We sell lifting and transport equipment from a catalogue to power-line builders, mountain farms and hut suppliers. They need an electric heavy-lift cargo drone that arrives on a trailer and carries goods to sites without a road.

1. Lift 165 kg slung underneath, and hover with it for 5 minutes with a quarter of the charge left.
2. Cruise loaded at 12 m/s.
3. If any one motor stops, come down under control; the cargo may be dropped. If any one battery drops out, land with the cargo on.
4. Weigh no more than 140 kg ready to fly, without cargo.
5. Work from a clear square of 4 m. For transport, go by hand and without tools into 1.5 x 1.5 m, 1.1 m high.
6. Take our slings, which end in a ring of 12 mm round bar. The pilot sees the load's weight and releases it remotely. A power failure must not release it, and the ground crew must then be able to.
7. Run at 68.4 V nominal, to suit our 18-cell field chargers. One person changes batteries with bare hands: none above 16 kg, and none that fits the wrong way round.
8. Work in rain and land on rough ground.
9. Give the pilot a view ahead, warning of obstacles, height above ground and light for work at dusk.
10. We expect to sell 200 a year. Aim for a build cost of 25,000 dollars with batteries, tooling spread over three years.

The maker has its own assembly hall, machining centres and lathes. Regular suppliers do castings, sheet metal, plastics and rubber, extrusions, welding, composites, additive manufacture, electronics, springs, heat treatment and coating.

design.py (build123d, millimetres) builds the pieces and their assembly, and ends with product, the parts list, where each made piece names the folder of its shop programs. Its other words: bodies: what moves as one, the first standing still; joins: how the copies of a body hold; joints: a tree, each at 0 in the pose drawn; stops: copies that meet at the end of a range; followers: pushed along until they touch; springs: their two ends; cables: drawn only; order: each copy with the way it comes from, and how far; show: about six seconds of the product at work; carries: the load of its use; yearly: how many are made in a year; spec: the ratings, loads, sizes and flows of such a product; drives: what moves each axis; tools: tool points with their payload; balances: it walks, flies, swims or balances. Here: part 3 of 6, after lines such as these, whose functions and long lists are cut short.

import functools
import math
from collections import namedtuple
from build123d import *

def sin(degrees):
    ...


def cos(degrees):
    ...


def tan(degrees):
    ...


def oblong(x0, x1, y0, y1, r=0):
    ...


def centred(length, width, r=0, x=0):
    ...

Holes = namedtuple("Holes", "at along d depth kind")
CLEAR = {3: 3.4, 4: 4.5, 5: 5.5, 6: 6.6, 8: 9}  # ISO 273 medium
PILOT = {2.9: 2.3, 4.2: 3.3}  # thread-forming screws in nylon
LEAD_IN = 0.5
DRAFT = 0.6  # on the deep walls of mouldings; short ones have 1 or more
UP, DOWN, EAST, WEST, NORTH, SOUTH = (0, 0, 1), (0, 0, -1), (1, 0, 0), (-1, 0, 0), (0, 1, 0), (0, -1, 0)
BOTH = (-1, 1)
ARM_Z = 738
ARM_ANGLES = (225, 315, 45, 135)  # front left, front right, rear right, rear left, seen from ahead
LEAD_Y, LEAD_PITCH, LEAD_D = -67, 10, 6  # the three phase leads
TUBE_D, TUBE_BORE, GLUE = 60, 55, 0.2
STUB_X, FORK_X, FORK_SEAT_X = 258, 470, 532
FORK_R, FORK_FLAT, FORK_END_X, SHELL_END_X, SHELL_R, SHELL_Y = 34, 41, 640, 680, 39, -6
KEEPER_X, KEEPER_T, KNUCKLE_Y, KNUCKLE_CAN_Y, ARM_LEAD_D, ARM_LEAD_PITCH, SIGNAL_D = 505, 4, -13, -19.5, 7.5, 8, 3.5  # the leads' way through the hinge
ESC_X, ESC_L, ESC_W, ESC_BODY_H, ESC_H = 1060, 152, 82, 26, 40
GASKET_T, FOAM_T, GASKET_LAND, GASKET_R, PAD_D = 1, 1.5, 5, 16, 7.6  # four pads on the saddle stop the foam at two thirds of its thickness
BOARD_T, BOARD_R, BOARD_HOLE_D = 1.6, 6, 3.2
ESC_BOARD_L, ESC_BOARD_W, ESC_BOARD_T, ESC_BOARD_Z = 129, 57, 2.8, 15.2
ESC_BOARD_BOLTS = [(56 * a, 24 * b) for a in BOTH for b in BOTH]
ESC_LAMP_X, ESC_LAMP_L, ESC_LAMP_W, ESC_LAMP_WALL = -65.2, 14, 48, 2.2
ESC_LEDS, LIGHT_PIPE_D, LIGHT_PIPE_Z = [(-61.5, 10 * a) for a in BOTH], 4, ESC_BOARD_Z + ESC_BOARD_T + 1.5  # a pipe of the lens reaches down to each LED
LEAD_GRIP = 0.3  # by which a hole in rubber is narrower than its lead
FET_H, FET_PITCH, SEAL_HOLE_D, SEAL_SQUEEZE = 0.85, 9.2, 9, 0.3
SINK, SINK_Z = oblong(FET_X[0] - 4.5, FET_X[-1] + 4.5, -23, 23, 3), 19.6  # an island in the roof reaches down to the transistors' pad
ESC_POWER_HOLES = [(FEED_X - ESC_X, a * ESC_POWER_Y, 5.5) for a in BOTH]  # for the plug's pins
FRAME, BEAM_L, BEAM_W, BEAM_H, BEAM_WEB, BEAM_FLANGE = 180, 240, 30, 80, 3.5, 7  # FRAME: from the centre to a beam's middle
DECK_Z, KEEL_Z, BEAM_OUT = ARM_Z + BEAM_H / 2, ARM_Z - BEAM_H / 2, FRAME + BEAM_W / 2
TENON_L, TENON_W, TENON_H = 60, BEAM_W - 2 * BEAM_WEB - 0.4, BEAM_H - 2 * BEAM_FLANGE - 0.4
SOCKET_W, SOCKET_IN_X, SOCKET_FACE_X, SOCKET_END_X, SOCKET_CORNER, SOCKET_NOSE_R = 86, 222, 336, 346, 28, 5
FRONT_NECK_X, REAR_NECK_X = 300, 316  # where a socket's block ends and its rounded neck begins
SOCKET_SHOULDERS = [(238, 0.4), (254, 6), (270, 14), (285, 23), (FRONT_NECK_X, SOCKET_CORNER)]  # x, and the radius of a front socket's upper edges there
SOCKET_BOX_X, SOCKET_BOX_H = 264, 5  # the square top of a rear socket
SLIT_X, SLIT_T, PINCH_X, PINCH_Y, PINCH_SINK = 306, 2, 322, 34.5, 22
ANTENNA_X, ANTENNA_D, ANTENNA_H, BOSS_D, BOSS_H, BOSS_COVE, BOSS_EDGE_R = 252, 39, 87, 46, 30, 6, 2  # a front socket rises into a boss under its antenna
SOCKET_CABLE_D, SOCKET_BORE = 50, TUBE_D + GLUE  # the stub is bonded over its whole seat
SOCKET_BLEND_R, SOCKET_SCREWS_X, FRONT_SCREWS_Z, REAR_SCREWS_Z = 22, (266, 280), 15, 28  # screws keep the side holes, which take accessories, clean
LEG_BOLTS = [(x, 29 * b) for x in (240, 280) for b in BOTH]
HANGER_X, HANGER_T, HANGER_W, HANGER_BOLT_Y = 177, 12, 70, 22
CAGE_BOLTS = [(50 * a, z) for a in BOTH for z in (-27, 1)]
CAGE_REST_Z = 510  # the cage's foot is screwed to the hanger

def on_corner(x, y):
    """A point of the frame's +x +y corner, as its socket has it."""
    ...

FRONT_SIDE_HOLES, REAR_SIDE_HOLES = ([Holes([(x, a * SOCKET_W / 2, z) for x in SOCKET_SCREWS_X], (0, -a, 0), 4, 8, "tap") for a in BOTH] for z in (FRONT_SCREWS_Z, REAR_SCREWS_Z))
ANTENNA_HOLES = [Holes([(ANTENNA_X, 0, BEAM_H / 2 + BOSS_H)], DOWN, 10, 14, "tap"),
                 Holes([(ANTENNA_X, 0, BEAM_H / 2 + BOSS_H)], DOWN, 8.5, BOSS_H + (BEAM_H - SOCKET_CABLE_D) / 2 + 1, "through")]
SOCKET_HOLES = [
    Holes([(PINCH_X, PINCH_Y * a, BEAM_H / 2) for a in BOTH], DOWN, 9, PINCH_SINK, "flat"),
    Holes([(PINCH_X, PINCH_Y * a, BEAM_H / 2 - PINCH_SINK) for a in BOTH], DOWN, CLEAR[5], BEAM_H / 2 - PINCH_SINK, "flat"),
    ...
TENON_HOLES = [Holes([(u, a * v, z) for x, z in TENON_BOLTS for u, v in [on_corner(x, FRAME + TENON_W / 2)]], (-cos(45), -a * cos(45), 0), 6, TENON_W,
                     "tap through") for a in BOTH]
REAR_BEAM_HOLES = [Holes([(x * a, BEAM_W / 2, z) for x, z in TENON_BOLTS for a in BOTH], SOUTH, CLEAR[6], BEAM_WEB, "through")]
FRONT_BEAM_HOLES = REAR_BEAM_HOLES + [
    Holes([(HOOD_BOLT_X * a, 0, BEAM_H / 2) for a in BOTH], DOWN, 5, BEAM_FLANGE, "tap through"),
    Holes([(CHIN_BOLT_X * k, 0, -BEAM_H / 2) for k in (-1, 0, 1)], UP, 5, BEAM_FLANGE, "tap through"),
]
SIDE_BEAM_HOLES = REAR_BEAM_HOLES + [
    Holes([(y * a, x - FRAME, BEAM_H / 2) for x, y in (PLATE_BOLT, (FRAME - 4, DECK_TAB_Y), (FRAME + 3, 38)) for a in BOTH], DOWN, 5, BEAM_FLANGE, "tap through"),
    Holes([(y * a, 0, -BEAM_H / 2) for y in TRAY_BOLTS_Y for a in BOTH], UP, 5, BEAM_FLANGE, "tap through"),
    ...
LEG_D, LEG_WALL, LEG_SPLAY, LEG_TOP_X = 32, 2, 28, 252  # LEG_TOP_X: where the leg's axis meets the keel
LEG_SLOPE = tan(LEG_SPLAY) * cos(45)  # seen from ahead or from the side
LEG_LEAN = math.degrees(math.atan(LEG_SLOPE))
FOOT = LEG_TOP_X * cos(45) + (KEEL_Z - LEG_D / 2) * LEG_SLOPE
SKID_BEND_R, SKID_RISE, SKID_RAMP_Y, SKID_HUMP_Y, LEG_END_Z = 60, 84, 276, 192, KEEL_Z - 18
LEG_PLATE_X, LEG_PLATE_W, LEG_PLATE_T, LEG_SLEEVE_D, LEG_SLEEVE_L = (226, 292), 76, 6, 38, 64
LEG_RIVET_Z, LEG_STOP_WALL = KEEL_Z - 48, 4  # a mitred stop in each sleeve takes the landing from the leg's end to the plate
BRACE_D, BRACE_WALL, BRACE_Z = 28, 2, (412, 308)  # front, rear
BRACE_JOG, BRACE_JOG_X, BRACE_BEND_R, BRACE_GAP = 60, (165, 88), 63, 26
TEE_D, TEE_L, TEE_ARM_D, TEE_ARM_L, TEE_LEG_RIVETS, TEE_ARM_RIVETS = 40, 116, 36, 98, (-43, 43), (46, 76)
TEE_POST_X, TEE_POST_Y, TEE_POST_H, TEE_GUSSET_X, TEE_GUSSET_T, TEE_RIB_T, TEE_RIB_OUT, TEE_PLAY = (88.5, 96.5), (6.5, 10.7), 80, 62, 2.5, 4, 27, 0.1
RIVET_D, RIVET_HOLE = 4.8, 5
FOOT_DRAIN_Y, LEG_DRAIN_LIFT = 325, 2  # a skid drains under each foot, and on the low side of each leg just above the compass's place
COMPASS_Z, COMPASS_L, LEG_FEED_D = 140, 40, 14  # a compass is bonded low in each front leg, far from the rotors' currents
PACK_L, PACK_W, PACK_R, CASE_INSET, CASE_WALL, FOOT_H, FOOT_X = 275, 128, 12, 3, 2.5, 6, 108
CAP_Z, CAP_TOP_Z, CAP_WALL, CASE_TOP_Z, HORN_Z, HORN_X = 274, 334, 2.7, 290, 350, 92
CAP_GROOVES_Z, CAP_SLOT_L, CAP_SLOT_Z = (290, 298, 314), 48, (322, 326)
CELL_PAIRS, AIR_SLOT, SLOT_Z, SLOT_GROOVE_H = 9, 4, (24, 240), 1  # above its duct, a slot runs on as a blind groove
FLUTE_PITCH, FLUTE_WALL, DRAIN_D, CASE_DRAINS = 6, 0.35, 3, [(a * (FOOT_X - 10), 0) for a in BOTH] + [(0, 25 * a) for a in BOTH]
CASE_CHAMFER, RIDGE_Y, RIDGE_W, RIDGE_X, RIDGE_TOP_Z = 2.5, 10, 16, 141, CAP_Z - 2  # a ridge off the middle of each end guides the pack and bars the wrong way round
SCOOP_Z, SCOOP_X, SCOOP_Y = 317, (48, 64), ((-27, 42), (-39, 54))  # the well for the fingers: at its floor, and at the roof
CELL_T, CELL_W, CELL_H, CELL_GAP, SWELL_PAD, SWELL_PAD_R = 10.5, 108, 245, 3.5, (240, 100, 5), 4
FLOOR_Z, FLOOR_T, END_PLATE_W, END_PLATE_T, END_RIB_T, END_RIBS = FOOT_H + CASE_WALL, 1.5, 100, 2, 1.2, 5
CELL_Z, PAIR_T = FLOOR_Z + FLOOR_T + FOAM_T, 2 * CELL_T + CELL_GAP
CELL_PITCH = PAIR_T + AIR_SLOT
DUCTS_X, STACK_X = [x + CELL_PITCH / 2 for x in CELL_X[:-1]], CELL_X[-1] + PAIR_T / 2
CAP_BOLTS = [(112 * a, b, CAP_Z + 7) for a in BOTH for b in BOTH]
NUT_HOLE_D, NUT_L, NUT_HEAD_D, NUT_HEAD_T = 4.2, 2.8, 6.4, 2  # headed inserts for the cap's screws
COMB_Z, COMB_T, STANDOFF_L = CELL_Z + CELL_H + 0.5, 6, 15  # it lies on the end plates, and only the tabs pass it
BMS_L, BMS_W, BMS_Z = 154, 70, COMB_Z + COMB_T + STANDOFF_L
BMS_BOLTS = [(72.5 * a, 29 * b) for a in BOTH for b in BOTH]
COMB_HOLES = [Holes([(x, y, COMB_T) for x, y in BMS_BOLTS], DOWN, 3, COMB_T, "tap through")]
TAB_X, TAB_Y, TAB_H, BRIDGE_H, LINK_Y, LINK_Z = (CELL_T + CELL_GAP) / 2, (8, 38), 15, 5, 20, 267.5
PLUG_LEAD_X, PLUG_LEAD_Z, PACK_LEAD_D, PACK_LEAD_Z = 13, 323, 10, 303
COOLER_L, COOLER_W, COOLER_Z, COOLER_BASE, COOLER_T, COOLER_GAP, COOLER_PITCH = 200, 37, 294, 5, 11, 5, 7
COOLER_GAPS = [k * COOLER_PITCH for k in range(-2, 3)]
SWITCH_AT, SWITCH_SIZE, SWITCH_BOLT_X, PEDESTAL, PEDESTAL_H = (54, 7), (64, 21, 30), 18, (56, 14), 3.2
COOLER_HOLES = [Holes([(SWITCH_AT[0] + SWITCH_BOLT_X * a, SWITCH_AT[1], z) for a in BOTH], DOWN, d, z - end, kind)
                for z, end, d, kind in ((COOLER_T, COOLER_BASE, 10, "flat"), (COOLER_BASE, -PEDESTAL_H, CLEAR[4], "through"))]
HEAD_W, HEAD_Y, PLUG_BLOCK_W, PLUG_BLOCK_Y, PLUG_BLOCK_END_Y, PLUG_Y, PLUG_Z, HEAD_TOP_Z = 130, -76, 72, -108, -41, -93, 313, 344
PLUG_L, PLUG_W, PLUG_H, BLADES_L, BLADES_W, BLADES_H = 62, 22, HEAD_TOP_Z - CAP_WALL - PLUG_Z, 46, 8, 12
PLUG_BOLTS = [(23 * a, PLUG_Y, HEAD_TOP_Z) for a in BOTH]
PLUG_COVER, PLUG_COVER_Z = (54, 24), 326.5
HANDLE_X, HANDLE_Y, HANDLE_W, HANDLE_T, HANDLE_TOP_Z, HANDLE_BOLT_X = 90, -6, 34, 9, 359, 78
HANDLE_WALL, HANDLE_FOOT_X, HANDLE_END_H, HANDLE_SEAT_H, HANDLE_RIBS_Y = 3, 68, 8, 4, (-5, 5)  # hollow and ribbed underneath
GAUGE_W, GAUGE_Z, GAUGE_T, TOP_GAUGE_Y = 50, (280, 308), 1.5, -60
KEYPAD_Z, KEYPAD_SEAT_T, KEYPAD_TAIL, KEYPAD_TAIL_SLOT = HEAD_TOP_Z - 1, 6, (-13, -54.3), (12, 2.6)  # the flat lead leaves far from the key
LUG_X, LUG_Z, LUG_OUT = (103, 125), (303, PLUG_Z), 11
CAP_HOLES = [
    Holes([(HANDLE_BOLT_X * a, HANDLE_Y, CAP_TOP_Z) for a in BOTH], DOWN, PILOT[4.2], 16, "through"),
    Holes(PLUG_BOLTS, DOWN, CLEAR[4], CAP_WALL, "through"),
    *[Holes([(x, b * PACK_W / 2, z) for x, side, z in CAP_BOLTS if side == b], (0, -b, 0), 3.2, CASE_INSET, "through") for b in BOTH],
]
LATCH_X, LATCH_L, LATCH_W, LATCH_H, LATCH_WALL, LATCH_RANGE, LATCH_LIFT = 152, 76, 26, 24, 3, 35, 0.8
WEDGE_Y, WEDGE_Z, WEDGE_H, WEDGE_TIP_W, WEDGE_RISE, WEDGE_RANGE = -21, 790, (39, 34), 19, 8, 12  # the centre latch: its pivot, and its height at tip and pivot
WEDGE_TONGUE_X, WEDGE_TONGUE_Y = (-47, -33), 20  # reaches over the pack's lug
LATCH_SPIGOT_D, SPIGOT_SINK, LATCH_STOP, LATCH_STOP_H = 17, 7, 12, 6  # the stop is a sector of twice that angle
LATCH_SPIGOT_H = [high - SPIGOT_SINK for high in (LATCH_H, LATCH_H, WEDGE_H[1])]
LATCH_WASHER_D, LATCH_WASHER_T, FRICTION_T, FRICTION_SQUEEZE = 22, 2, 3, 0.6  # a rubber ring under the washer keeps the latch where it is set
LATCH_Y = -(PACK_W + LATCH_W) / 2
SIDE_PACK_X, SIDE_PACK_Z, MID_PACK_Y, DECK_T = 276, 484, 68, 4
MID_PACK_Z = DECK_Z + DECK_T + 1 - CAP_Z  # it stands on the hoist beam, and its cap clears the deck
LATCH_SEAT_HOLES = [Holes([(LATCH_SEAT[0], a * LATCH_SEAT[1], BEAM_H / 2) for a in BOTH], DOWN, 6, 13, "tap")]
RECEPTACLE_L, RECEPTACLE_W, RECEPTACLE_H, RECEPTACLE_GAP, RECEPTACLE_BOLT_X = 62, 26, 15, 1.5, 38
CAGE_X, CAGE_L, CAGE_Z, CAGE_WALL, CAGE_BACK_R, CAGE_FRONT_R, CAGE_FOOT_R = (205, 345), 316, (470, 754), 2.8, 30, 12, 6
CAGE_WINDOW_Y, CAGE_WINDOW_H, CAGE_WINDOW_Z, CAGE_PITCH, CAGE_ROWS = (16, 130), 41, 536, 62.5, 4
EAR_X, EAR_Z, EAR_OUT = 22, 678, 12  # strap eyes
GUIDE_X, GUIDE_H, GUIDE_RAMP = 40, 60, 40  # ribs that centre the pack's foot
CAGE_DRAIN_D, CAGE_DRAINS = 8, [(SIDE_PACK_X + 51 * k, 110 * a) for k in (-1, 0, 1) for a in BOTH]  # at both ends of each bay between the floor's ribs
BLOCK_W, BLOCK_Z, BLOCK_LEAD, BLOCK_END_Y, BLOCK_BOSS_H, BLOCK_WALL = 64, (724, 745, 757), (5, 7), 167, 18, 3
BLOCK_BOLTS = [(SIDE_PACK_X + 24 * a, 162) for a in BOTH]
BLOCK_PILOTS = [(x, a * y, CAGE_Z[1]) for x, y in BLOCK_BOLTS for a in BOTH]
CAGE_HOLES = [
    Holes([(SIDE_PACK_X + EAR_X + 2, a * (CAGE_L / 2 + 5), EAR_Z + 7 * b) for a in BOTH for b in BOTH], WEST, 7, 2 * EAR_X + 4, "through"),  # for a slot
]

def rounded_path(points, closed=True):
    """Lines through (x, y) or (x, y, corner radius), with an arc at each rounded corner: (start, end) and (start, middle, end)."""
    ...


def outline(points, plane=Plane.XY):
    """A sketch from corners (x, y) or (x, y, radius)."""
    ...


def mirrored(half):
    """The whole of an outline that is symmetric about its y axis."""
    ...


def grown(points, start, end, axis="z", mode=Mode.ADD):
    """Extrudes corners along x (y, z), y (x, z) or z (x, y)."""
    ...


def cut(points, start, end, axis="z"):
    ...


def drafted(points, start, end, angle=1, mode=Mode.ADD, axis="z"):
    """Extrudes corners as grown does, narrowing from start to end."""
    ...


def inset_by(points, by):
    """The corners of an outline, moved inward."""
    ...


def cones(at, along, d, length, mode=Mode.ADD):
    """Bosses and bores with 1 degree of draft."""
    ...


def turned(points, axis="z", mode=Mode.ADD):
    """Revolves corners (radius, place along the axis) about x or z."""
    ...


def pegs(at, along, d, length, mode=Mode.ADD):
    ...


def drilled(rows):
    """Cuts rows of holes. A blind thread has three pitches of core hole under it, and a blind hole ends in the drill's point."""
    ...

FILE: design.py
def make_lead_seal():
    bore, lip = (LEAD_D - LEAD_GRIP) / 2, SEAL_HOLE_D / 2 + SEAL_SQUEEZE
    with BuildPart() as seal:
        turned([(bore, -8), (lip - 0.8, -8), (lip, -7), (lip, 0), (6, 0), (6, 1.5, 0.7), (bore, 1.5)])
    return seal.part


def make_board(length, width, bolts, pins=(), thick=BOARD_T):
    with BuildPart() as board:
        grown(centred(length, width, BOARD_R), 0, thick)
        pegs([(x, y, 0) for x, y in bolts], UP, BOARD_HOLE_D, thick, Mode.SUBTRACT)
        for x, y, d in pins:
            pegs([(x, y, 0)], UP, d, thick, Mode.SUBTRACT)
    return board.part


def make_esc_board():
    return make_board(ESC_BOARD_L, ESC_BOARD_W, ESC_BOARD_BOLTS, ESC_POWER_HOLES, ESC_BOARD_T)


def make_thermal_pad():
    with BuildPart() as pad:
        grown(SINK, ESC_BOARD_Z + ESC_BOARD_T + FET_H, SINK_Z)  # as the transistors squeeze it
    return pad.part


def lens_solid(wall):
    plan = oblong(ESC_LAMP_X - ESC_LAMP_L / 2, ESC_LAMP_X + ESC_LAMP_L / 2, -ESC_LAMP_W / 2, ESC_LAMP_W / 2, 4)
    return dome(inset_by(plan, wall), ESC_BODY_H, ESC_H - 2 - wall, 3 - wall)


def make_lamp_lens():
    """Clear, and frosted outside."""
    outside, room = lens_solid(0), lens_solid(ESC_LAMP_WALL)
    with BuildPart() as lens:
        add(outside)
        add(room, mode=Mode.SUBTRACT)
        cones([(x, y, ESC_H - 3.5) for x, y in ESC_LEDS], DOWN, LIGHT_PIPE_D + 0.4, ESC_H - 3.5 - LIGHT_PIPE_Z)
    return lens.part


def socket_plan():
    inner, outer, end, tip = FRAME - TENON_W / 2, FRAME + TENON_W / 2, BEAM_L / 2 - TENON_L, 2
    half = [
        (SOCKET_IN_X, inner / cos(45) - SOCKET_IN_X, 11), (*on_corner(end, inner), tip), (*on_corner(end, outer), tip),
        (outer / cos(45) - SOCKET_W / 2, SOCKET_W / 2, SOCKET_BLEND_R), (SOCKET_END_X, SOCKET_W / 2),
    ]
    return [*half, *[(x, -y, *r) for x, y, *r in reversed(half)]]


TENON_ZONES = [[(u, a * v) for x, y, _ in oblong(BEAM_L / 2 - TENON_L - 30, BEAM_L / 2, 150, 210) for u, v in [on_corner(x, y)]] for a in BOTH]
SOCKET_NECK = oblong(-SOCKET_W / 2, SOCKET_W / 2, -BEAM_H / 2, BEAM_H / 2, SOCKET_CORNER)


def socket_block(neck_x):
    """A socket before its top is shaped: block, tenons, neck and collar."""
    with BuildPart() as neck:
        grown(SOCKET_NECK, neck_x, SOCKET_FACE_X, "x")
        fillet(neck.edges().group_by(Axis.X)[-1], SOCKET_NOSE_R)
    with BuildPart() as block:
        grown(socket_plan(), -BEAM_H / 2, BEAM_H / 2)
        for zone in TENON_ZONES:
            for a in BOTH:
                cut(zone, a * TENON_H / 2, a * BEAM_H)
        cut(oblong(-60, 60, -60, 60), neck_x, SOCKET_END_X, "x")
        add(neck.part)
        pegs([(SOCKET_FACE_X, 0, 0)], EAST, 2 * FORK_R, SOCKET_END_X - SOCKET_FACE_X)
    return block.part


def socket_bores():
    seat = SOCKET_BORE / 2
    turned([(0, STUB_X), (seat, STUB_X), (seat, SOCKET_END_X - LEAD_IN), (seat + LEAD_IN, SOCKET_END_X), (0, SOCKET_END_X)], "x", Mode.SUBTRACT)
    pegs([(STUB_X, 0, 0)], WEST, SOCKET_CABLE_D, 60, Mode.SUBTRACT)
    cut(oblong(SLIT_X, SOCKET_END_X, -60, 60), -SLIT_T / 2, SLIT_T / 2)  # the two screws press the mouth on the cured bond, so that it can't peel
    drilled(SOCKET_HOLES + TENON_HOLES)


def socket_shoulder(a):
    """What a front socket loses along one upper edge."""
    side, top = SOCKET_W / 2, BEAM_H / 2
    sections = []
    for x, r in SOCKET_SHOULDERS:
        with BuildSketch(Plane.YZ.offset(x)) as section:
            with BuildLine():
                arc = ThreePointArc(*[(a * (side - r + r * sin(t) + 0.02), top - r + r * cos(t) + 0.02) for t in (0, 45, 90)])
                Polyline(arc @ 1, (a * (side + 3), top - r), (a * (side + 3), top + 3), (a * (side - r), top + 3), arc @ 0)
            make_face()
        sections.append(section.sketch)
    with BuildPart() as corner:
        loft(sections)
    return corner.part


def make_front_socket():
    top, r, block, shoulders = BEAM_H / 2, BOSS_D / 2, socket_block(FRONT_NECK_X), [socket_shoulder(a) for a in BOTH]
    with BuildPart() as boss:
        turned([(0, top - 1), (r + BOSS_COVE, top - 1), (r + BOSS_COVE, top), (r, top, BOSS_COVE), (r, top + BOSS_H, BOSS_EDGE_R), (0, top + BOSS_H)])
    with BuildPart() as socket:
        add(block)
        add(shoulders, mode=Mode.SUBTRACT)
        with Locations((ANTENNA_X, 0, 0)):
            add(boss.part)
        socket_bores()
        drilled(FRONT_SIDE_HOLES + ANTENNA_HOLES)
    return socket.part


SOCKET_BOX = oblong(SOCKET_BOX_X, REAR_NECK_X, -SOCKET_W / 2, SOCKET_W / 2)


def make_rear_socket():
    block = socket_block(REAR_NECK_X)
    with BuildPart() as socket:
        add(block)
        grown(SOCKET_BOX, BEAM_H / 2, BEAM_H / 2 + SOCKET_BOX_H)
        socket_bores()
        drilled(REAR_SIDE_HOLES + LATCH_SEAT_HOLES)
    return socket.part


BEAM_SECTION = oblong(-BEAM_W / 2, BEAM_W / 2, -BEAM_H / 2, BEAM_H / 2, 3)
BEAM_VOID = oblong(BEAM_WEB - BEAM_W / 2, BEAM_W / 2 - BEAM_WEB, BEAM_FLANGE - BEAM_H / 2, BEAM_H / 2 - BEAM_FLANGE, 0.5)


def make_beam(holes):
    with BuildPart() as beam:
        grown(BEAM_SECTION, -BEAM_L / 2, BEAM_L / 2, "x")
        cut(BEAM_VOID, -BEAM_L / 2, BEAM_L / 2, "x")
        drilled(holes)
    return beam.part


def make_front_beam():
    return make_beam(FRONT_BEAM_HOLES)


def make_rear_beam():
    return make_beam(REAR_BEAM_HOLES)


def make_side_beam():
    return make_beam(SIDE_BEAM_HOLES)


def leg_out(z):
    """How far a leg's axis stands from the centre, in x and in y, at this height."""
    return FOOT - (z - LEG_D / 2) * LEG_SLOPE


def bent_tube(path, d, wall):
    """Sweeps a tube along corners in the xy plane."""
    with BuildLine() as line:
        for part in rounded_path(path, closed=False):
            (Line if len(part) == 2 else ThreePointArc)(*part)
    start, heading = Vector(*path[0][:2]), Vector(*path[1][:2]) - Vector(*path[0][:2])
    with BuildSketch(Plane(start, z_dir=heading)) as section:
        Circle(d / 2)
        Circle(d / 2 - wall, mode=Mode.SUBTRACT)
    sweep(section.sketch, line.wire())


def skid_point(z):
    """A point of the leg in the skid's own plane: along the aircraft, and up the slope."""
    return leg_out(z), (z - LEG_D / 2) / cos(LEG_LEAN)


SKID_HALF = [skid_point(LEG_END_Z), (FOOT, 0, SKID_BEND_R), (SKID_RAMP_Y, 0, SKID_BEND_R), (SKID_HUMP_Y, SKID_RISE, SKID_BEND_R)]
SKID_PATH = mirrored(SKID_HALF)
SKID_PLACES = [Plane((FOOT * a, 0, LEG_D / 2), x_dir=(0, a, 0), z_dir=(a * cos(LEG_LEAN), 0, sin(LEG_LEAN))).location for a in BOTH]
BRACE_ENDS = [leg_out(z) - BRACE_GAP for z in BRACE_Z]
FRONT_BRACE_PATH = mirrored([(BRACE_ENDS[0], 0), (BRACE_JOG_X[0], 0, BRACE_BEND_R), (BRACE_JOG_X[1], BRACE_JOG, BRACE_BEND_R)])
BRACE_PLACES = [Plane((0, b * leg_out(z), z), x_dir=(-b, 0, 0), z_dir=(0, -b * sin(LEG_LEAN), cos(LEG_LEAN))).location for b, z in zip(BOTH, BRACE_Z)]
TEE_SKEW = math.degrees(math.atan(LEG_SLOPE * cos(LEG_LEAN)))  # between the leg and the square to its brace
TEE_LEG = Vector(sin(TEE_SKEW), 0, cos(TEE_SKEW))
TEE_PLACES = [Plane((a * leg_out(z), b * leg_out(z), z), x_dir=(-a, 0, 0), z_dir=(0, -b * sin(LEG_LEAN), cos(LEG_LEAN))).location
              for b, z in zip(BOTH, BRACE_Z) for a in BOTH]
ARM_PLACES = [Pos(0, 0, ARM_Z) * Rot(0, 0, angle) for angle in ARM_ANGLES]
LEG_DOWN = Vector(sin(LEG_SPLAY), 0, -cos(LEG_SPLAY))
LEG_TOP = Vector(LEG_TOP_X, 0, -BEAM_H / 2)
LEG_RIVET, COMPASS_TOP = (LEG_TOP + LEG_DOWN * ((KEEL_Z - z) / cos(LEG_SPLAY)) for z in (LEG_RIVET_Z, COMPASS_Z))


def moved(place, point):
    return (place * Pos(point)).position


def swung(place, way):
    return moved(place, way) - place.position


# Each rivet of the landing gear: the point on the tube's axis, and the way to its head.
TEE_LEG_SPOTS = [(moved(tee, TEE_LEG * s), swung(tee, (0, a, 0))) for tee in TEE_PLACES for a in BOTH for s in TEE_LEG_RIVETS]
TEE_ARM_SPOTS = [(moved(tee, (x, 0, 0)), swung(tee, (0, a, 0))) for tee in TEE_PLACES for a in BOTH for x in TEE_ARM_RIVETS]
SLEEVE_SPOTS = [(moved(arm, LEG_RIVET), swung(arm, (0, a, 0))) for arm in ARM_PLACES for a in BOTH]


def rivet_holes(place, spots, d, wall):
    back = place.inverse()
    return [Holes([tuple(moved(back, at + out * d / 2))], tuple(swung(back, -out)), RIVET_HOLE, wall + 1, "through") for at, out in spots]


SKID_HOLES = rivet_holes(SKID_PLACES[1], [spot for spot in TEE_LEG_SPOTS + SLEEVE_SPOTS if spot[0].X > 0], LEG_D, LEG_WALL)
# Both skids are the same piece, so each has the holes for the front and the rear brace on either leg.
SKID_HOLES += rivet_holes(SKID_PLACES[0], [spot for spot in TEE_LEG_SPOTS if spot[0].X < 0], LEG_D, LEG_WALL)
LEG_DRAIN_SPOTS = [(moved(arm, COMPASS_TOP - LEG_DOWN * LEG_DRAIN_LIFT), swung(arm, LEG_DOWN.cross(Vector(SOUTH)))) for arm in ARM_PLACES[1:3]]
SKID_DRAINS = [Holes([(FOOT_DRAIN_Y * a, -LEG_D / 2, 0) for a in BOTH], NORTH, RIVET_HOLE, LEG_WALL + 1, "through"),
               *rivet_holes(SKID_PLACES[1], LEG_DRAIN_SPOTS, LEG_D, LEG_WALL)]
BRACE_HOLES = [rivet_holes(place, TEE_ARM_SPOTS[8 * k:8 * k + 8], BRACE_D, BRACE_WALL) for k, place in enumerate(BRACE_PLACES)]
SLEEVE_HOLES = rivet_holes(ARM_PLACES[0], SLEEVE_SPOTS[:2], LEG_SLEEVE_D, 3)


def make_skid():
    with BuildPart() as skid:
        bent_tube(SKID_PATH, LEG_D, LEG_WALL)
        drilled(SKID_HOLES + SKID_DRAINS)
    return skid.part


def make_front_brace():
    with BuildPart() as brace:
        bent_tube(FRONT_BRACE_PATH, BRACE_D, BRACE_WALL)
        drilled(BRACE_HOLES[0])
    return brace.part


def make_rear_brace():
    with BuildPart() as brace:
        turned(oblong(BRACE_D / 2 - BRACE_WALL, BRACE_D / 2, -BRACE_ENDS[1], BRACE_ENDS[1]), "x")
        drilled(BRACE_HOLES[1])
    return brace.part


def along_leg(length, width):
    """An oblong about a tee's leg, seen from ahead."""
    return [(p.X, p.Z) for u, v, _ in centred(length, width) for p in [TEE_LEG * u + TEE_LEG.cross(Vector(NORTH)) * v]]


def tee_bores():
    with BuildPart() as bores:
        pegs([TEE_LEG * -TEE_L], TEE_LEG, LEG_D + TEE_PLAY, 2 * TEE_L)
        pegs([(BRACE_GAP, 0, 0)], EAST, BRACE_D + TEE_PLAY, TEE_ARM_L)
        pegs([(0, 0, 0)], EAST, BRACE_D - 2 * BRACE_WALL, BRACE_GAP)
    return bores.part


def make_right_tee_shell():
    """Two shells, each riveted to leg and brace, make a tee."""
    foot, head, bores, (inner, outer) = TEE_LEG * -TEE_L / 2, TEE_LEG * TEE_L / 2, tee_bores(), TEE_POST_Y
    with BuildPart() as leg:
        pegs([foot], TEE_LEG, TEE_D, TEE_L)
        drafted(along_leg(TEE_L, 2 * TEE_D), 0, TEE_D, mode=Mode.INTERSECT, axis="y")
    with BuildPart() as arm:
        pegs([(0, 0, 0)], EAST, TEE_ARM_D, TEE_ARM_L)
        drafted(oblong(-TEE_D, TEE_ARM_L, -TEE_D, TEE_D), 0, TEE_D, mode=Mode.INTERSECT, axis="y")
    with BuildPart() as shell:
        add([leg.part, arm.part])
        drafted([(foot.X * 0.7, foot.Z * 0.7), (TEE_GUSSET_X, -15), (TEE_GUSSET_X, 15), (head.X * 0.7, head.Z * 0.7)], 0, TEE_GUSSET_T, axis="y")
        drafted(along_leg(2 * TEE_LEG_RIVETS[1] - 16, TEE_RIB_T), LEG_D / 2, TEE_RIB_OUT, axis="y")
        drafted(oblong(*TEE_POST_X, -TEE_POST_H / 2, TEE_POST_H / 2, 3), inner, outer, 10, axis="y")
        drafted(oblong(*TEE_POST_X, -TEE_ARM_D / 2 - 0.2, TEE_ARM_D / 2 + 0.2), inner, 0, axis="y")
        add(bores, mode=Mode.SUBTRACT)
        pegs([TEE_LEG * s for s in TEE_LEG_RIVETS] + [(x, 0, 0) for x in TEE_ARM_RIVETS], NORTH, RIVET_HOLE, TEE_D, Mode.SUBTRACT)
    return shell.part


def make_left_tee_shell():
    right = make_right_tee_shell()
    with BuildPart() as shell:
        mirror(right, Plane.XZ)
    return shell.part


LEG_PLATE = oblong(*LEG_PLATE_X, -LEG_PLATE_W / 2, LEG_PLATE_W / 2, 9)


def make_leg_plate():
    with BuildPart() as plate:
        grown(LEG_PLATE, -BEAM_H / 2 - LEG_PLATE_T, -BEAM_H / 2)
        pegs([(x, y, -BEAM_H / 2) for x, y in LEG_BOLTS], DOWN, CLEAR[6], LEG_PLATE_T, Mode.SUBTRACT)
        pegs([(LEG_TOP_X + LEG_PLATE_T / 2 * tan(LEG_SPLAY), 0, -BEAM_H / 2)], DOWN, LEG_FEED_D, LEG_PLATE_T, Mode.SUBTRACT)
    return plate.part


LEG_SLEEVE_BORE = LEG_D + 0.4


def make_leg_sleeve():
    with BuildPart() as sleeve:
        pegs([LEG_TOP - LEG_DOWN * 20], LEG_DOWN, LEG_SLEEVE_D, LEG_SLEEVE_L + 20)
        pegs([LEG_TOP - LEG_DOWN * 20], LEG_DOWN, LEG_SLEEVE_BORE, LEG_SLEEVE_L + 20, Mode.SUBTRACT)
        split(bisect_by=Plane.XY.offset(-BEAM_H / 2 - LEG_PLATE_T), keep=Keep.BOTTOM)
        drilled(SLEEVE_HOLES)
    return sleeve.part


LEG_STOP_L = (KEEL_Z - LEG_END_Z) / cos(LEG_SPLAY)


def make_leg_stop():
    with BuildPart() as stop:
        pegs([LEG_TOP - LEG_DOWN * 20], LEG_DOWN, LEG_D, LEG_STOP_L + 20)
        pegs([LEG_TOP - LEG_DOWN * 20], LEG_DOWN, LEG_D - 2 * LEG_STOP_WALL, LEG_STOP_L + 20, Mode.SUBTRACT)
        split(bisect_by=Plane.XY.offset(-BEAM_H / 2 - LEG_PLATE_T), keep=Keep.BOTTOM)
    return stop.part


def make_rivet(grip):
    """Blind rivet 4.8, as set."""
    r = RIVET_D / 2
    with BuildPart() as rivet:
        turned([(0, -grip - 4.8), (2.6, -grip - 4.8), (3.5, -grip - 2.2), (3.3, -grip - 0.6), (r, -grip - 0.1), (r, 0), (5, 0), (5, 0.7), (3.2, 1.7), (1.5, 2),
                (1.5, 0.6), (0, 0.6)])
    return rivet.part


def make_antenna():
    with BuildPart() as antenna:
        turned([(2, -12), (5, -12), (5, 0), (ANTENNA_D / 2, 0), (ANTENNA_D / 2, ANTENNA_H - BOSS_H, 4), (0, ANTENNA_H - BOSS_H), (0, 0), (2, 0)])
    return antenna.part


def make_compass():
    with BuildPart() as compass:
        pegs([(0, 0, 0)], DOWN, LEG_D - 2 * LEG_WALL - GLUE, COMPASS_L)
        chamfer(compass.edges().filter_by(GeomType.CIRCLE), 1)
    return compass.part


def pack_plan(inset):
    return oblong(inset - PACK_L / 2, PACK_L / 2 - inset, inset - PACK_W / 2, PACK_W / 2 - inset, max(PACK_R - inset, 1))


def ridge_plan(a, inset):
    """A key ridge at the case's rim."""
    half = RIDGE_W / 2 - inset
    return oblong(a * (PACK_L / 2 - 20), a * (RIDGE_X - inset), RIDGE_Y - half, RIDGE_Y + half)


def case_solid(wall):
    """The case as a solid, or with a wall the room inside."""
    side = PACK_W / 2 - CASE_INSET - 8 - wall
    with BuildPart() as solid:
        for plan in (pack_plan(CASE_INSET + wall), *[ridge_plan(a, wall) for a in BOTH]):
            drafted(plan, CASE_TOP_Z, FOOT_H + wall, DRAFT)
        chamfer(solid.edges().group_by(Axis.Z)[0], CASE_CHAMFER - 0.6 * wall)
        for x in (-FOOT_X, 0, FOOT_X):
            drafted(oblong(x - 18 + wall, x + 18 - wall, -side, side, 6 - wall), FOOT_H + wall, wall, 5)
    return solid.part


def ridge_tops():
    """What the mould's core takes off the ridges, so that the cap goes over the case."""
    with BuildPart() as tops:
        for a in BOTH:
            drafted(ridge_plan(a, -0.5), CASE_TOP_Z, RIDGE_TOP_Z)
    return tops.part


def case_inset(z):
    """How far the case's outside lies within the pack's plan at this height."""
    return CASE_INSET + (CASE_TOP_Z - z) * tan(DRAFT)


def make_pack_case():
    outside, room, tops = case_solid(0), case_solid(CASE_WALL), ridge_tops()
    low, high, groove = SLOT_Z[0] - GLUE / 2, SLOT_Z[1] + GLUE / 2, PACK_W / 2 - case_inset(RIDGE_TOP_Z) - SLOT_GROOVE_H
    with BuildPart() as case:
        add(outside)
        add([room, tops], mode=Mode.SUBTRACT)
        with BuildSketch(Plane.XY.offset(low)):
            with GridLocations(CELL_PITCH, 0, CELL_PAIRS - 1, 1):
                Rectangle(AIR_SLOT + GLUE, PACK_W)
        extrude(amount=high - low, mode=Mode.SUBTRACT)
        with BuildSketch(Plane.XY.offset(high)):
            with GridLocations(CELL_PITCH, 2 * groove + CASE_WALL, CELL_PAIRS - 1, 2):
                Rectangle(AIR_SLOT + GLUE, CASE_WALL)
        extrude(amount=RIDGE_TOP_Z - high, mode=Mode.SUBTRACT)
        cones([(x, y, 0) for x, y in CASE_DRAINS], UP, DRAIN_D, CASE_WALL, Mode.SUBTRACT)
        for x, b, z in CAP_BOLTS:
            pegs([(x, b * PACK_W / 2, z)], (0, -b, 0), NUT_HOLE_D, 10, Mode.SUBTRACT)
    return case.part


def make_ridge_plug():
    """Shuts a hollow ridge, and the notch in the rim above it."""
    wall, half = PACK_L / 2 - CASE_INSET - CASE_WALL, RIDGE_W / 2
    with BuildPart() as plug:
        drafted(oblong(wall - 1.5, wall + CASE_WALL, -half - 0.4, half + 0.4), CASE_TOP_Z, RIDGE_TOP_Z)
        grown(oblong(wall, RIDGE_X - 0.3, 0.3 - half, half - 0.3), RIDGE_TOP_Z, CAP_Z - 0.3)
        grown(oblong(wall, RIDGE_X - CASE_WALL - 0.5, CASE_WALL + 0.5 - half, half - CASE_WALL - 0.5), RIDGE_TOP_Z - 4, RIDGE_TOP_Z)
    return plug.part


def make_air_duct():
    """Twin-wall sheet, cut to the case's taper."""
    low, high = SLOT_Z
    with BuildPart() as duct:
        grown(mirrored([(PACK_W / 2 - case_inset(z), z) for z in SLOT_Z]), -AIR_SLOT / 2, AIR_SLOT / 2, "x")
        with BuildSketch(Plane.XZ):
            with Locations((0, (low + high) / 2)):
                with GridLocations(0, FLUTE_PITCH, 1, (high - low) // FLUTE_PITCH):
                    Rectangle(AIR_SLOT - 2 * FLUTE_WALL, FLUTE_PITCH - FLUTE_WALL)
        extrude(amount=PACK_W / 2, both=True, mode=Mode.SUBTRACT)
    return duct.part


def floor_sheet(thick):
    """Its holes, under four of the ducts, drain into the feet."""
    with BuildPart() as sheet:
        grown(pack_plan(case_inset(FLOOR_Z) + CASE_WALL + 1.2), 0, thick)
        pegs([(DUCTS_X[k], 0, 0) for k in (0, 3, 4, 7)], UP, AIR_SLOT, thick, Mode.SUBTRACT)
    return sheet.part


def make_cell_floor():
    return floor_sheet(FLOOR_T)


def make_floor_cushion():
    return floor_sheet(FOAM_T)


def make_swell_pad():
    """Drawn free."""
    with BuildPart() as pad:
        grown(centred(*SWELL_PAD[:2], SWELL_PAD_R), 0, SWELL_PAD[2])
    return pad.part


def make_end_plate():
    """Drawn flat, x upward: its face bears on the last cell, and its ribs take up the case's draft."""
    length, gap = COMB_Z - CELL_Z, PACK_L / 2 - case_inset(CELL_Z) - CASE_WALL - STACK_X
    with BuildPart() as plate:
        drafted(oblong(0, length, -END_PLATE_W / 2, END_PLATE_W / 2, 2), 0, END_PLATE_T)
        with BuildSketch(Plane.XY.offset(END_PLATE_T)):
            with Locations((length / 2, 0)):
                with GridLocations(0, (END_PLATE_W - 4) / (END_RIBS - 1), 1, END_RIBS):
                    Rectangle(length - 2, END_RIB_T)
        extrude(amount=2 * END_PLATE_T, taper=1)
        split(bisect_by=Plane((0, 0, gap), z_dir=(-sin(DRAFT), 0, cos(DRAFT))), keep=Keep.BOTTOM)
    return plate.part


def make_thread_insert():
    body, head = NUT_HOLE_D / 2 + 0.02, NUT_HEAD_D / 2
    with BuildPart() as insert:
        turned([(1.5, -NUT_L), (body, -NUT_L), (body, 0), (head, 0), (head, NUT_HEAD_T), (1.5, NUT_HEAD_T)])
    return insert.part

def make_cell_comb():
    """Keeps the cells down and their tabs apart, and carries the monitor board."""
    with BuildPart() as comb:
        with BuildSketch():
            add(outline(pack_plan(case_inset(COMB_Z) + CASE_WALL + 0.3)))
            with GridLocations(CELL_PITCH, sum(TAB_Y), CELL_PAIRS, 2):
                RectangleRounded(2 * TAB_X + 4, TAB_Y[1] - TAB_Y[0] + 4, 2, mode=Mode.SUBTRACT)
        extrude(amount=COMB_T)
        drilled(COMB_HOLES)
    return comb.part


def make_standoff():
    with BuildPart() as standoff:
        with BuildSketch():
            RegularPolygon(2.75, 6, major_radius=False)
        extrude(amount=STANDOFF_L)
        pegs([(0, 0, 0)], DOWN, 3, 6)
        pegs([(0, 0, STANDOFF_L)], DOWN, 3, 8, Mode.SUBTRACT)
    return standoff.part


def make_cell_pair():
    """Two pouch cells: one tab of each is welded to the other's."""
    near, far = TAB_Y
    with BuildPart() as cells:
        grown(oblong(-TAB_X - 0.5, TAB_X + 0.5, -near, -far), CELL_H, CELL_H + BRIDGE_H)
        cut(oblong(0.5 - TAB_X, TAB_X - 0.5, -near, -far), CELL_H, CELL_H + BRIDGE_H - 1)
        for a in BOTH:
            grown(centred(CELL_T, CELL_W, 4, a * TAB_X), 0, CELL_H)
            grown(oblong(a * TAB_X - 0.5, a * TAB_X + 0.5, near, far), CELL_H, CELL_H + TAB_H)
    return cells.part


def make_monitor_board():
    return make_board(BMS_L, BMS_W, BMS_BOLTS)


def make_pack_switch():
    """z = 0 on its isolated base."""
    length, width, height = SWITCH_SIZE
    with BuildPart() as switch:
        grown(centred(length, width, 2), -height, 0)
        pegs([(SWITCH_BOLT_X * a, 0, 0) for a in BOTH], DOWN, 4, 10, Mode.SUBTRACT)
    return switch.part


def pedestal_plan(play=0, y=0):
    return [(u, v + SWITCH_AT[1] + y, r) for u, v, r in centred(PEDESTAL[0] + play, PEDESTAL[1] + play, 3, SWITCH_AT[0])]


def make_switch_heat_sink():
    """z = 0 on the cap's wall, z outward."""
    with BuildPart() as sink:
        grown(centred(COOLER_L, COOLER_W), 0, COOLER_T)
        grown(pedestal_plan(), -PEDESTAL_H, 0)
        with BuildSketch(Plane.XY.offset(COOLER_BASE)):
            with Locations(*[(0, y) for y in COOLER_GAPS]):
                Rectangle(COOLER_L, COOLER_GAP)
        extrude(amount=COOLER_T - COOLER_BASE, mode=Mode.SUBTRACT)
        drilled(COOLER_HOLES)
    return sink.part


def dome(points, low, high, r):
    with BuildPart() as solid:
        drafted(points, low, high)
        fillet(solid.edges().group_by(Axis.Z)[-1], r)
    return solid.part


def horn(a, wall):
    """A horn at each end guards the handle; with a wall, the room inside it."""
    half, side, inset = PACK_L / 2, PACK_W / 2, 0.55 * wall
    with BuildPart() as solid:
        loft([outline(oblong(a * (x + inset), a * (half - edge - inset), edge + inset - side, side - edge - inset, 7 - inset), Plane.XY.offset(z - wall))
              for x, edge, z in ((HORN_X - 18, 6, CAP_TOP_Z), (HORN_X + 10, 14, HORN_Z))], ruled=True)
        reach, wide = HANDLE_X + 1.5 + wall, HANDLE_W / 2 + 2.5 + wall
        drafted(oblong(-reach, reach, HANDLE_Y - wide, HANDLE_Y + wide, 2.5 + wall), HORN_Z, CAP_TOP_Z - wall, 3, Mode.SUBTRACT)
    return solid.part


def scoop(wall):
    """The well under the handle; with a wall, what it takes from the room inside."""
    with BuildPart() as solid:
        loft([outline(oblong(-x - 0.5 * wall, x + 0.5 * wall, near - 0.6 * wall, far + 0.6 * wall, 10 + wall), Plane.XY.offset(z - wall))
              for x, (near, far), z in zip(SCOOP_X, SCOOP_Y, (SCOOP_Z, CAP_TOP_Z))], ruled=True)
    return solid.part


def cap_rooms():
    """What the mould's core takes out of the cap."""
    wall, side = CAP_WALL, PACK_W / 2
    head, block, roof = HEAD_W / 2 - wall, PLUG_BLOCK_W / 2 - wall, HEAD_TOP_Z - wall
    well = scoop(wall)
    with BuildPart() as main:
        drafted(pack_plan(wall), CAP_Z, CAP_TOP_Z - wall, DRAFT)
        chamfer(main.edges().group_by(Axis.Z)[-1], 3)
        add(well, mode=Mode.SUBTRACT)
    return [
        main.part, *[horn(a, wall) for a in BOTH], dome(oblong(-block, block, 3.3 - side, PLUG_BLOCK_END_Y - wall, 2), PLUG_Z, roof, 1.3),
        dome(oblong(-head, head, HEAD_Y + wall, -side, 2), PLUG_Z, roof - 4, 1.3), dome(oblong(-block, block, PLUG_BLOCK_Y + wall, -side, 2), PLUG_Z, roof, 0.8),
    ]


def window_plan(inset):
    return oblong(inset - 21, 21 - inset, inset - 69, -53 - inset, 2 - inset)


CAP_WINDOW = (window_plan(0), HEAD_TOP_Z, PLUG_Z + 1)  # the mould opens the leads' way to the plug through the roof, and the keypad's seat fills it


def cap_moulding():
    half, side, rooms, well = PACK_L / 2, PACK_W / 2, cap_rooms(), scoop(0)
    raised = [
        *[horn(a, 0) for a in BOTH], dome(oblong(-HEAD_W / 2, HEAD_W / 2, HEAD_Y, 3.8 - side, 4.5), PLUG_Z, HEAD_TOP_Z - 4, 3),
        dome(oblong(-PLUG_BLOCK_W / 2, PLUG_BLOCK_W / 2, PLUG_BLOCK_Y, PLUG_BLOCK_END_Y, 4.7), PLUG_Z, HEAD_TOP_Z, 3.5),
    ]
    with BuildPart() as cap:
        drafted(pack_plan(0), PLUG_Z, CAP_TOP_Z)
        chamfer(cap.edges().group_by(Axis.Z)[-1], 5)
        drafted(pack_plan(0), PLUG_Z, CAP_Z, DRAFT)
        add(well, mode=Mode.SUBTRACT)
        for solid in raised:
            add(solid)
        for a in BOTH:  # lugs for the latch
            drafted(oblong(a * LUG_X[0], a * LUG_X[1], -side - LUG_OUT, 1.5 - side, 1), PLUG_Z, LUG_Z[0])
            drafted(oblong(a * (LUG_X[0] + 2.2), a * (LUG_X[1] - 2.2), 2.2 - side - LUG_OUT, 0.2 - side, 0.5), LUG_Z[0], PLUG_Z - CAP_WALL, mode=Mode.SUBTRACT)
        for room in rooms:
            add(room, mode=Mode.SUBTRACT)
        cones([(HANDLE_BOLT_X * a, HANDLE_Y, CAP_TOP_Z - 1) for a in BOTH], DOWN, 8.6, 15)
        cones(CAP_HOLES[0].at, DOWN, 2.9, 16, Mode.SUBTRACT)
        drafted(*CAP_WINDOW, mode=Mode.SUBTRACT)
        cut(oblong(-GAUGE_W / 2 - 0.2, GAUGE_W / 2 + 0.2, TOP_GAUGE_Y + GAUGE[0][1] - 0.2, TOP_GAUGE_Y - GAUGE[0][1] + 0.2, 2), KEYPAD_Z, HEAD_TOP_Z)
        cut(pedestal_plan(GLUE, COOLER_Z), -side, PEDESTAL_H + 1 - side, "y")
        for a in BOTH:
            cut(oblong(-CAP_SLOT_L / 2, CAP_SLOT_L / 2, *CAP_SLOT_Z, 1.9), a * (half - 1.2), a * half, "x")
            cut(oblong(-GAUGE_W / 2 - 0.2, GAUGE_W / 2 + 0.2, GAUGE_Z[0] - 0.2, GAUGE_Z[1] + 0.2, 2), a * (half - 1), a * half, "x")
            cut(oblong(PACK_R + 2 - side, side - PACK_R - 2, CAP_GROOVES_Z[-1], CAP_GROOVES_Z[-1] + 1.5), a * (half - 0.7), a * half, "x")
        for z in CAP_GROOVES_Z:
            cut(oblong(PACK_R + 2 - half, half - PACK_R - 2, z, z + 1.5), side - 0.7, side, "y")
    return cap.part


def make_pack_cap():
    moulding = cap_moulding()
    with BuildPart() as cap:
        add(moulding)
        drilled(CAP_HOLES)
    return cap.part


def make_keypad_seat():
    """Backs the middle of the keypad. Its bulkhead stands on the cap's wall, and the three leads to the plug are sealed in it."""
    (_, top, floor), side, (x, y), (length, width) = CAP_WINDOW, PACK_W / 2, KEYPAD_TAIL, KEYPAD_TAIL_SLOT
    with BuildPart() as seat:
        drafted(window_plan(GLUE / 2), top, floor)
        cut(window_plan(-1), KEYPAD_Z, top)
        cut(oblong(-HEAD_W / 2, HEAD_W / 2, 3.3 - side, 0), floor, KEYPAD_Z - KEYPAD_SEAT_T)
        cut(oblong(-HEAD_W / 2, x + length / 2, y - width / 2, 0, 1), floor, top)
        pegs([(a * PLUG_LEAD_X, 0, PLUG_LEAD_Z) for a in BOTH], SOUTH, PACK_LEAD_D + GLUE, PACK_W, Mode.SUBTRACT)
        pegs([(0, 0, PLUG_LEAD_Z)], SOUTH, SIGNAL_D + GLUE, PACK_W, Mode.SUBTRACT)
    return seat.part


def arch(half, foot, end, crown):
    """What lies under an arc over the cap, seen from the pack's side."""
    with BuildSketch(Plane.XZ.offset(-HANDLE_Y)) as side:
        with BuildLine():
            Polyline((-half, end), (-half, foot), (half, foot), (half, end))
            ThreePointArc((half, end), (0, crown), (-half, end))
        make_face()
    return side.sketch


def handle_solid(wall):
    """The handle filled down to the cap, or with a wall the room inside."""
    z, side = CAP_TOP_Z, arch(HANDLE_X + 1, CAP_TOP_Z, CAP_TOP_Z + HANDLE_END_H - 1.1 * wall, HANDLE_TOP_Z - wall)
    with BuildPart() as solid:
        drafted(oblong(wall - HANDLE_X, HANDLE_X - wall, HANDLE_Y - HANDLE_W / 2 + wall, HANDLE_Y + HANDLE_W / 2 - wall), z, HANDLE_TOP_Z + 1)
        extrude(side, HANDLE_W, both=True, mode=Mode.INTERSECT)
        if not wall:
            fillet(solid.edges().sort_by(SortBy.LENGTH)[-2:], 3)
    return solid.part


def handle_wells():
    """The screws' seats and holes."""
    seats = [(HANDLE_BOLT_X * a, HANDLE_Y, CAP_TOP_Z + HANDLE_SEAT_H) for a in BOTH]
    with BuildPart() as wells:
        cones([(x, y, z + 14) for x, y, z in seats], DOWN, 9.4, 14)
        cones(seats, DOWN, 4.7, HANDLE_SEAT_H)
    return wells.part


def make_pack_handle():
    outside, room, wells, within = handle_solid(0), handle_solid(HANDLE_WALL), handle_wells(), handle_solid(1)
    hollow = arch(HANDLE_FOOT_X, CAP_TOP_Z - 1, CAP_TOP_Z, HANDLE_TOP_Z - HANDLE_T)
    with BuildPart() as ribs:
        for y in HANDLE_RIBS_Y:
            drafted(oblong(-HANDLE_X, HANDLE_X, HANDLE_Y + y - 1.3, HANDLE_Y + y + 1.3), HANDLE_TOP_Z, CAP_TOP_Z)
        cones([(HANDLE_BOLT_X * a, HANDLE_Y, HANDLE_TOP_Z) for a in BOTH], DOWN, 14.6, HANDLE_TOP_Z - CAP_TOP_Z)
        add(within, mode=Mode.INTERSECT)
    with BuildPart() as handle:
        add(outside)
        add(room, mode=Mode.SUBTRACT)
        add(ribs.part)
        extrude(hollow, HANDLE_W, both=True, mode=Mode.SUBTRACT)
        add(wells, mode=Mode.SUBTRACT)
    return handle.part


GAUGE = oblong(-GAUGE_W / 2, GAUGE_W / 2, (GAUGE_Z[0] - GAUGE_Z[1]) / 2, (GAUGE_Z[1] - GAUGE_Z[0]) / 2, 2)


def make_gauge_panel():
    with BuildPart() as panel:
        grown(GAUGE, 0, GAUGE_T)
    return panel.part


def make_plug_cover():
    with BuildPart() as cover:
        grown(centred(*PLUG_COVER, 2), 0, GAUGE_T)
    return cover.part


def make_pack_keypad():
    with BuildPart() as keypad:
        grown(GAUGE, 0, GAUGE_T)
        pegs([(14, 0, GAUGE_T)], UP, 13, 0.6)
        pegs([(-19 + 7 * k, 0, GAUGE_T) for k in range(4)], UP, 4, 0.3)
    return keypad.part


def make_pack_plug():
    with BuildPart() as plug:
        grown(oblong(-PLUG_L / 2, PLUG_L / 2, -PLUG_W / 2, PLUG_W / 2, 1), 0, PLUG_H)
        cut(oblong(-BLADES_L / 2 - 0.3, BLADES_L / 2 + 0.3, -BLADES_W / 2 - 0.3, BLADES_W / 2 + 0.3), 0, BLADES_H + 1)
        chamfer(plug.faces().sort_by(Axis.Z)[0].inner_wires()[0].edges(), 2)
        pegs([(x, 0, PLUG_H) for x, *_ in PLUG_BOLTS], DOWN, 4, 8, Mode.SUBTRACT)
    return plug.part


def make_pack_socket():
    """Its nose is all insulation: the contacts lie deep in slots that no finger enters."""
    with BuildPart() as socket:
        grown(oblong(-RECEPTACLE_L / 2, RECEPTACLE_L / 2, -RECEPTACLE_W / 2, RECEPTACLE_W / 2, 2), -RECEPTACLE_H, -RECEPTACLE_GAP)
        grown(oblong(-RECEPTACLE_BOLT_X - 6, RECEPTACLE_BOLT_X + 6, -7, 7, 5), -RECEPTACLE_H, 5 - RECEPTACLE_H)
        grown(centred(BLADES_L, BLADES_W), -RECEPTACLE_GAP, BLADES_H - 0.5)
        chamfer(socket.edges().group_by(Axis.Z)[-1], 2.5)
        for x, length in ((-PLUG_LEAD_X, 12), (0, 8), (PLUG_LEAD_X, 12)):
            cut(centred(length, 2, x=x), 0, BLADES_H)
        pegs([(RECEPTACLE_BOLT_X * a, 0, -RECEPTACLE_H) for a in BOTH], UP, 5.5, 5, Mode.SUBTRACT)
    return socket.part


def sector(r, start, end):
    return [(0, 0), *[(r * cos(a), r * sin(a)) for a in (start, end)]]


def latch_solid(plan, heights, wall):
    """A latch as a solid, or with a wall the room inside. Its pivot is the origin; it points to -x."""
    (tip, hub), half = heights, LATCH_W / 2
    with BuildPart() as solid:
        drafted(inset_by(plan, wall), 0, tip + 1, DRAFT)
        cut([(-LATCH_L, tip - wall), (half, hub - wall), (half, 2 * tip), (-LATCH_L, 2 * tip)], -LATCH_W, LATCH_W, "y")
        if wall:
            cones([(0, 0, tip)], DOWN, LATCH_W - 0.5, tip, Mode.SUBTRACT)
        else:
            fillet(solid.faces().sort_by(Axis.Z)[-1].edges(), 1)
    return solid.part


def latch_well(high):
    """Takes the friction ring and the washer."""
    floor = high - SPIGOT_SINK - FRICTION_T + FRICTION_SQUEEZE
    with BuildPart() as well:
        turned([(0, floor), (LATCH_WASHER_D / 2 + 0.2, floor), (LATCH_WASHER_D / 2 + 0.35, high + 3), (0, high + 3)])
    return well.part


def latch_shell(plan, heights, swing):
    outside, room, well = latch_solid(plan, heights, 0), latch_solid(plan, heights, LATCH_WALL), latch_well(heights[1])
    with BuildPart() as shell:
        add(outside)
        add([room, well], mode=Mode.SUBTRACT)
        cones([(0, 0, 0)], UP, LATCH_SPIGOT_D + 0.4, heights[1], Mode.SUBTRACT)
        drafted(sector(LATCH_W, swing[0] - LATCH_STOP, swing[1] + LATCH_STOP), 0, LATCH_STOP_H + 0.5, mode=Mode.SUBTRACT)
    return shell.part


LATCH_PLAN = [(-LATCH_L, -LATCH_W / 2, 5), *oblong(0, LATCH_W / 2, -LATCH_W / 2, LATCH_W / 2, LATCH_W / 2 - 0.5)[1:3], (-LATCH_L, LATCH_W / 2, 5)]
WEDGE_PLAN = [(-LATCH_L, LATCH_W / 2 - WEDGE_TIP_W, 5), (-20, -LATCH_W / 2, 60), *LATCH_PLAN[1:3],
              *[(WEDGE_TONGUE_X[k] + 3 * way, y, r) for k, way, y, r in ((1, 1, LATCH_W / 2, 2), (1, 0, WEDGE_TONGUE_Y, 4), (0, 0, WEDGE_TONGUE_Y, 4), (0, -1, LATCH_W / 2, 2))],
              LATCH_PLAN[3]]


def make_flank_latch():
    shell = latch_shell(LATCH_PLAN, (LATCH_H, LATCH_H), (-LATCH_RANGE, LATCH_RANGE))
    with BuildPart() as latch:
        add(shell)
    return latch.part


def make_centre_latch():
    shell, (left, right) = latch_shell(WEDGE_PLAN, WEDGE_H, (-WEDGE_RANGE, 0)), WEDGE_TONGUE_X
    with BuildPart() as latch:
        add(shell)
        cut([(-LATCH_L, 0), (-LATCH_W, 0), (-LATCH_L, WEDGE_RISE)], -LATCH_W, LATCH_W, "y")
        drafted(oblong(left - 6, right + 6, LATCH_W / 2 - 2 * LATCH_WALL, LATCH_W), 0, MID_PACK_Z + LUG_Z[1] + LATCH_LIFT - WEDGE_Z, mode=Mode.SUBTRACT)
    return latch.part


def latch_post(k, foot):
    """The column on which a pack's latch turns, from the height foot up to the latch's place."""
    low = foot - LATCH_PLACES[k].position.Z
    with BuildPart() as post:
        cones([(0, 0, low)], UP, LATCH_W, -low)
        cones([(0, 0, 0)], UP, LATCH_SPIGOT_D, LATCH_SPIGOT_H[k])
        drafted(sector(LATCH_W / 2 - 0.5, -LATCH_STOP, LATCH_STOP), 0, LATCH_STOP_H)
    return post.part.moved(LATCH_PLACES[k])


PACK_PLACES = [Pos(-SIDE_PACK_X, 0, SIDE_PACK_Z) * Rot(0, 0, 90), Pos(SIDE_PACK_X, 0, SIDE_PACK_Z) * Rot(0, 0, -90), Pos(0, MID_PACK_Y, MID_PACK_Z)]
LATCH_PLACES = [pack * Pos(LATCH_X * a, LATCH_Y, LUG_Z[1] + LATCH_LIFT) * Rot(0, 0, 90 - 90 * a) for pack, a in zip(PACK_PLACES, (1, -1))]
LATCH_PLACES += [Pos(LATCH_X, WEDGE_Y, WEDGE_Z)]
SPIGOT_TOPS = [place * Pos(0, 0, high) for place, high in zip(LATCH_PLACES, LATCH_SPIGOT_H)]
RECEPTACLE_PLACES = [pack * Pos(0, PLUG_Y, PLUG_Z) for pack in PACK_PLACES]


def cage_plan(inset):
    (back, front), half = CAGE_X, CAGE_L / 2
    return [(back + inset, inset - half, CAGE_BACK_R - inset), (front - inset, inset - half, CAGE_FRONT_R - inset),
            (front - inset, half - inset, CAGE_FRONT_R - inset), (back + inset, half - inset, CAGE_BACK_R - inset)]


def cage_solid(wall):
    """The cage as a solid, or with a wall the room inside."""
    with BuildPart() as solid:
        drafted(cage_plan(wall), CAGE_Z[1], CAGE_Z[0] + wall, DRAFT)
        fillet(solid.edges().group_by(Axis.Z)[0], CAGE_FOOT_R - wall)
    return solid.part


def cage_pilots():
    with BuildPart() as pins:
        cones(BLOCK_PILOTS, DOWN, PILOT[4.2] + 0.2, BLOCK_BOSS_H - 3)
    return pins.part


def cage_moulding():
    (back, front), (low, top), half = CAGE_X, CAGE_Z, CAGE_L / 2
    outside, room, pilots, hanger = cage_solid(0), cage_solid(CAGE_WALL), cage_pilots(), HANGER_X + HANGER_T / 2
    rows, levels = [CAGE_WINDOW_Z + k * CAGE_PITCH for k in range(CAGE_ROWS)], (low + 2, low + GUIDE_H, low + GUIDE_H + GUIDE_RAMP)

    def guide(wall, face, plan):
        """A rib from a wall to the pack's face, with a ramp that ends inside the wall; both lean as the draft does."""
        way, sections = math.copysign(1, wall - face), []
        for z in levels:
            root = wall - way * ((top - z) * tan(DRAFT) + 1.8)
            edge = root - way * 0.6 if z == levels[-1] else face - way * ((SIDE_PACK_Z + CASE_TOP_Z - z) * tan(DRAFT) - 0.5)
            sections.append(outline(plan(root, edge, 1.45 - (z - low) * tan(DRAFT)), Plane.XY.offset(z)))
        loft(sections, ruled=True)

    with BuildPart() as cage:
        add(outside)
        for z in rows:
            grown(cage_plan((top - z) * tan(DRAFT) - 1.2), z - CAGE_PITCH / 2 - 1.5, z - CAGE_PITCH / 2 + 1.5)
        cones([(back + 2, y, ARM_Z + z) for y, z in CAGE_BOLTS], WEST, 9, back + 2 - BEAM_OUT)
        cones([(back + 4, 0, CAGE_REST_Z)], WEST, 10, back + 4 - hanger)
        for x, _ in BLOCK_BOLTS:
            for a in BOTH:
                loft([outline(oblong(x - t, x + t, top - h, top), Plane.XZ.offset(-a * y))
                      for y, t, h in ((half - 2, 4.4, BLOCK_BOSS_H), (BLOCK_END_Y, 4.2, BLOCK_BOSS_H - 0.3))])
        add([room, pilots], mode=Mode.SUBTRACT)
        cones([(BEAM_OUT, y, ARM_Z + z) for y, z in CAGE_BOLTS], EAST, PILOT[4.2] + 0.2, 14, Mode.SUBTRACT)
        cones([(hanger, 0, CAGE_REST_Z)], EAST, PILOT[4.2] + 0.3, 29, Mode.SUBTRACT)
        cones([(x, y, low) for x, y in CAGE_DRAINS], UP, CAGE_DRAIN_D, CAGE_WALL, Mode.SUBTRACT)
        for a in BOTH:
            x = SIDE_PACK_X + a * GUIDE_X
            drafted(oblong(x - 1.1, x + 1.1, 20 - half, half - 20), low + 2, SIDE_PACK_Z)  # the pack's feet stand on these
            for b in BOTH:
                guide(b * half, b * (PACK_L / 2 - CASE_INSET), lambda root, edge, t: oblong(x - t, x + t, root, edge))
                guide(CAGE_X[b > 0], SIDE_PACK_X + b * (PACK_W / 2 - CASE_INSET), lambda root, edge, t: oblong(root, edge, 7 * a - t, 7 * a + t))
                x_ear = SIDE_PACK_X + b * EAR_X
                loft([outline(oblong(x_ear - t, x_ear + t, EAR_Z - h, EAR_Z + h), Plane.XZ.offset(-a * y))
                      for y, t, h in ((half - 2, 1.6, 27), (half + EAR_OUT, 1.3, 18))])
            for z in rows:
                cut(oblong(a * CAGE_WINDOW_Y[0], a * CAGE_WINDOW_Y[1], z - CAGE_WINDOW_H / 2, z + CAGE_WINDOW_H / 2, 6), front - 7, front + 1, "x")
            for z in rows[:3]:
                cut(oblong(a * CAGE_WINDOW_Y[0], a * (CAGE_WINDOW_Y[1] - 6), z - CAGE_WINDOW_H / 2, z + CAGE_WINDOW_H / 2, 6), back - 1, back + 7, "x")
            cut(oblong(SIDE_PACK_X - 28, SIDE_PACK_X + 28, rows[0] - CAGE_WINDOW_H / 2, rows[0] + CAGE_WINDOW_H / 2, 6), a * (half - 7), a * (half + 1), "y")
    return cage.part


def make_cage():
    moulding = cage_moulding()
    with BuildPart() as cage:
        add(moulding)
        drilled(CAGE_HOLES)
    return cage.part


BLOCK_FACE_Y, BLOCK_BACK_Y = PACK_L / 2 - CASE_INSET, CAGE_L / 2 - CAGE_WALL - 0.1


def guide_back(z):
    """The guide's back leans with the cage's wall."""
    return BLOCK_BACK_Y - (CAGE_Z[1] - z) * tan(DRAFT)
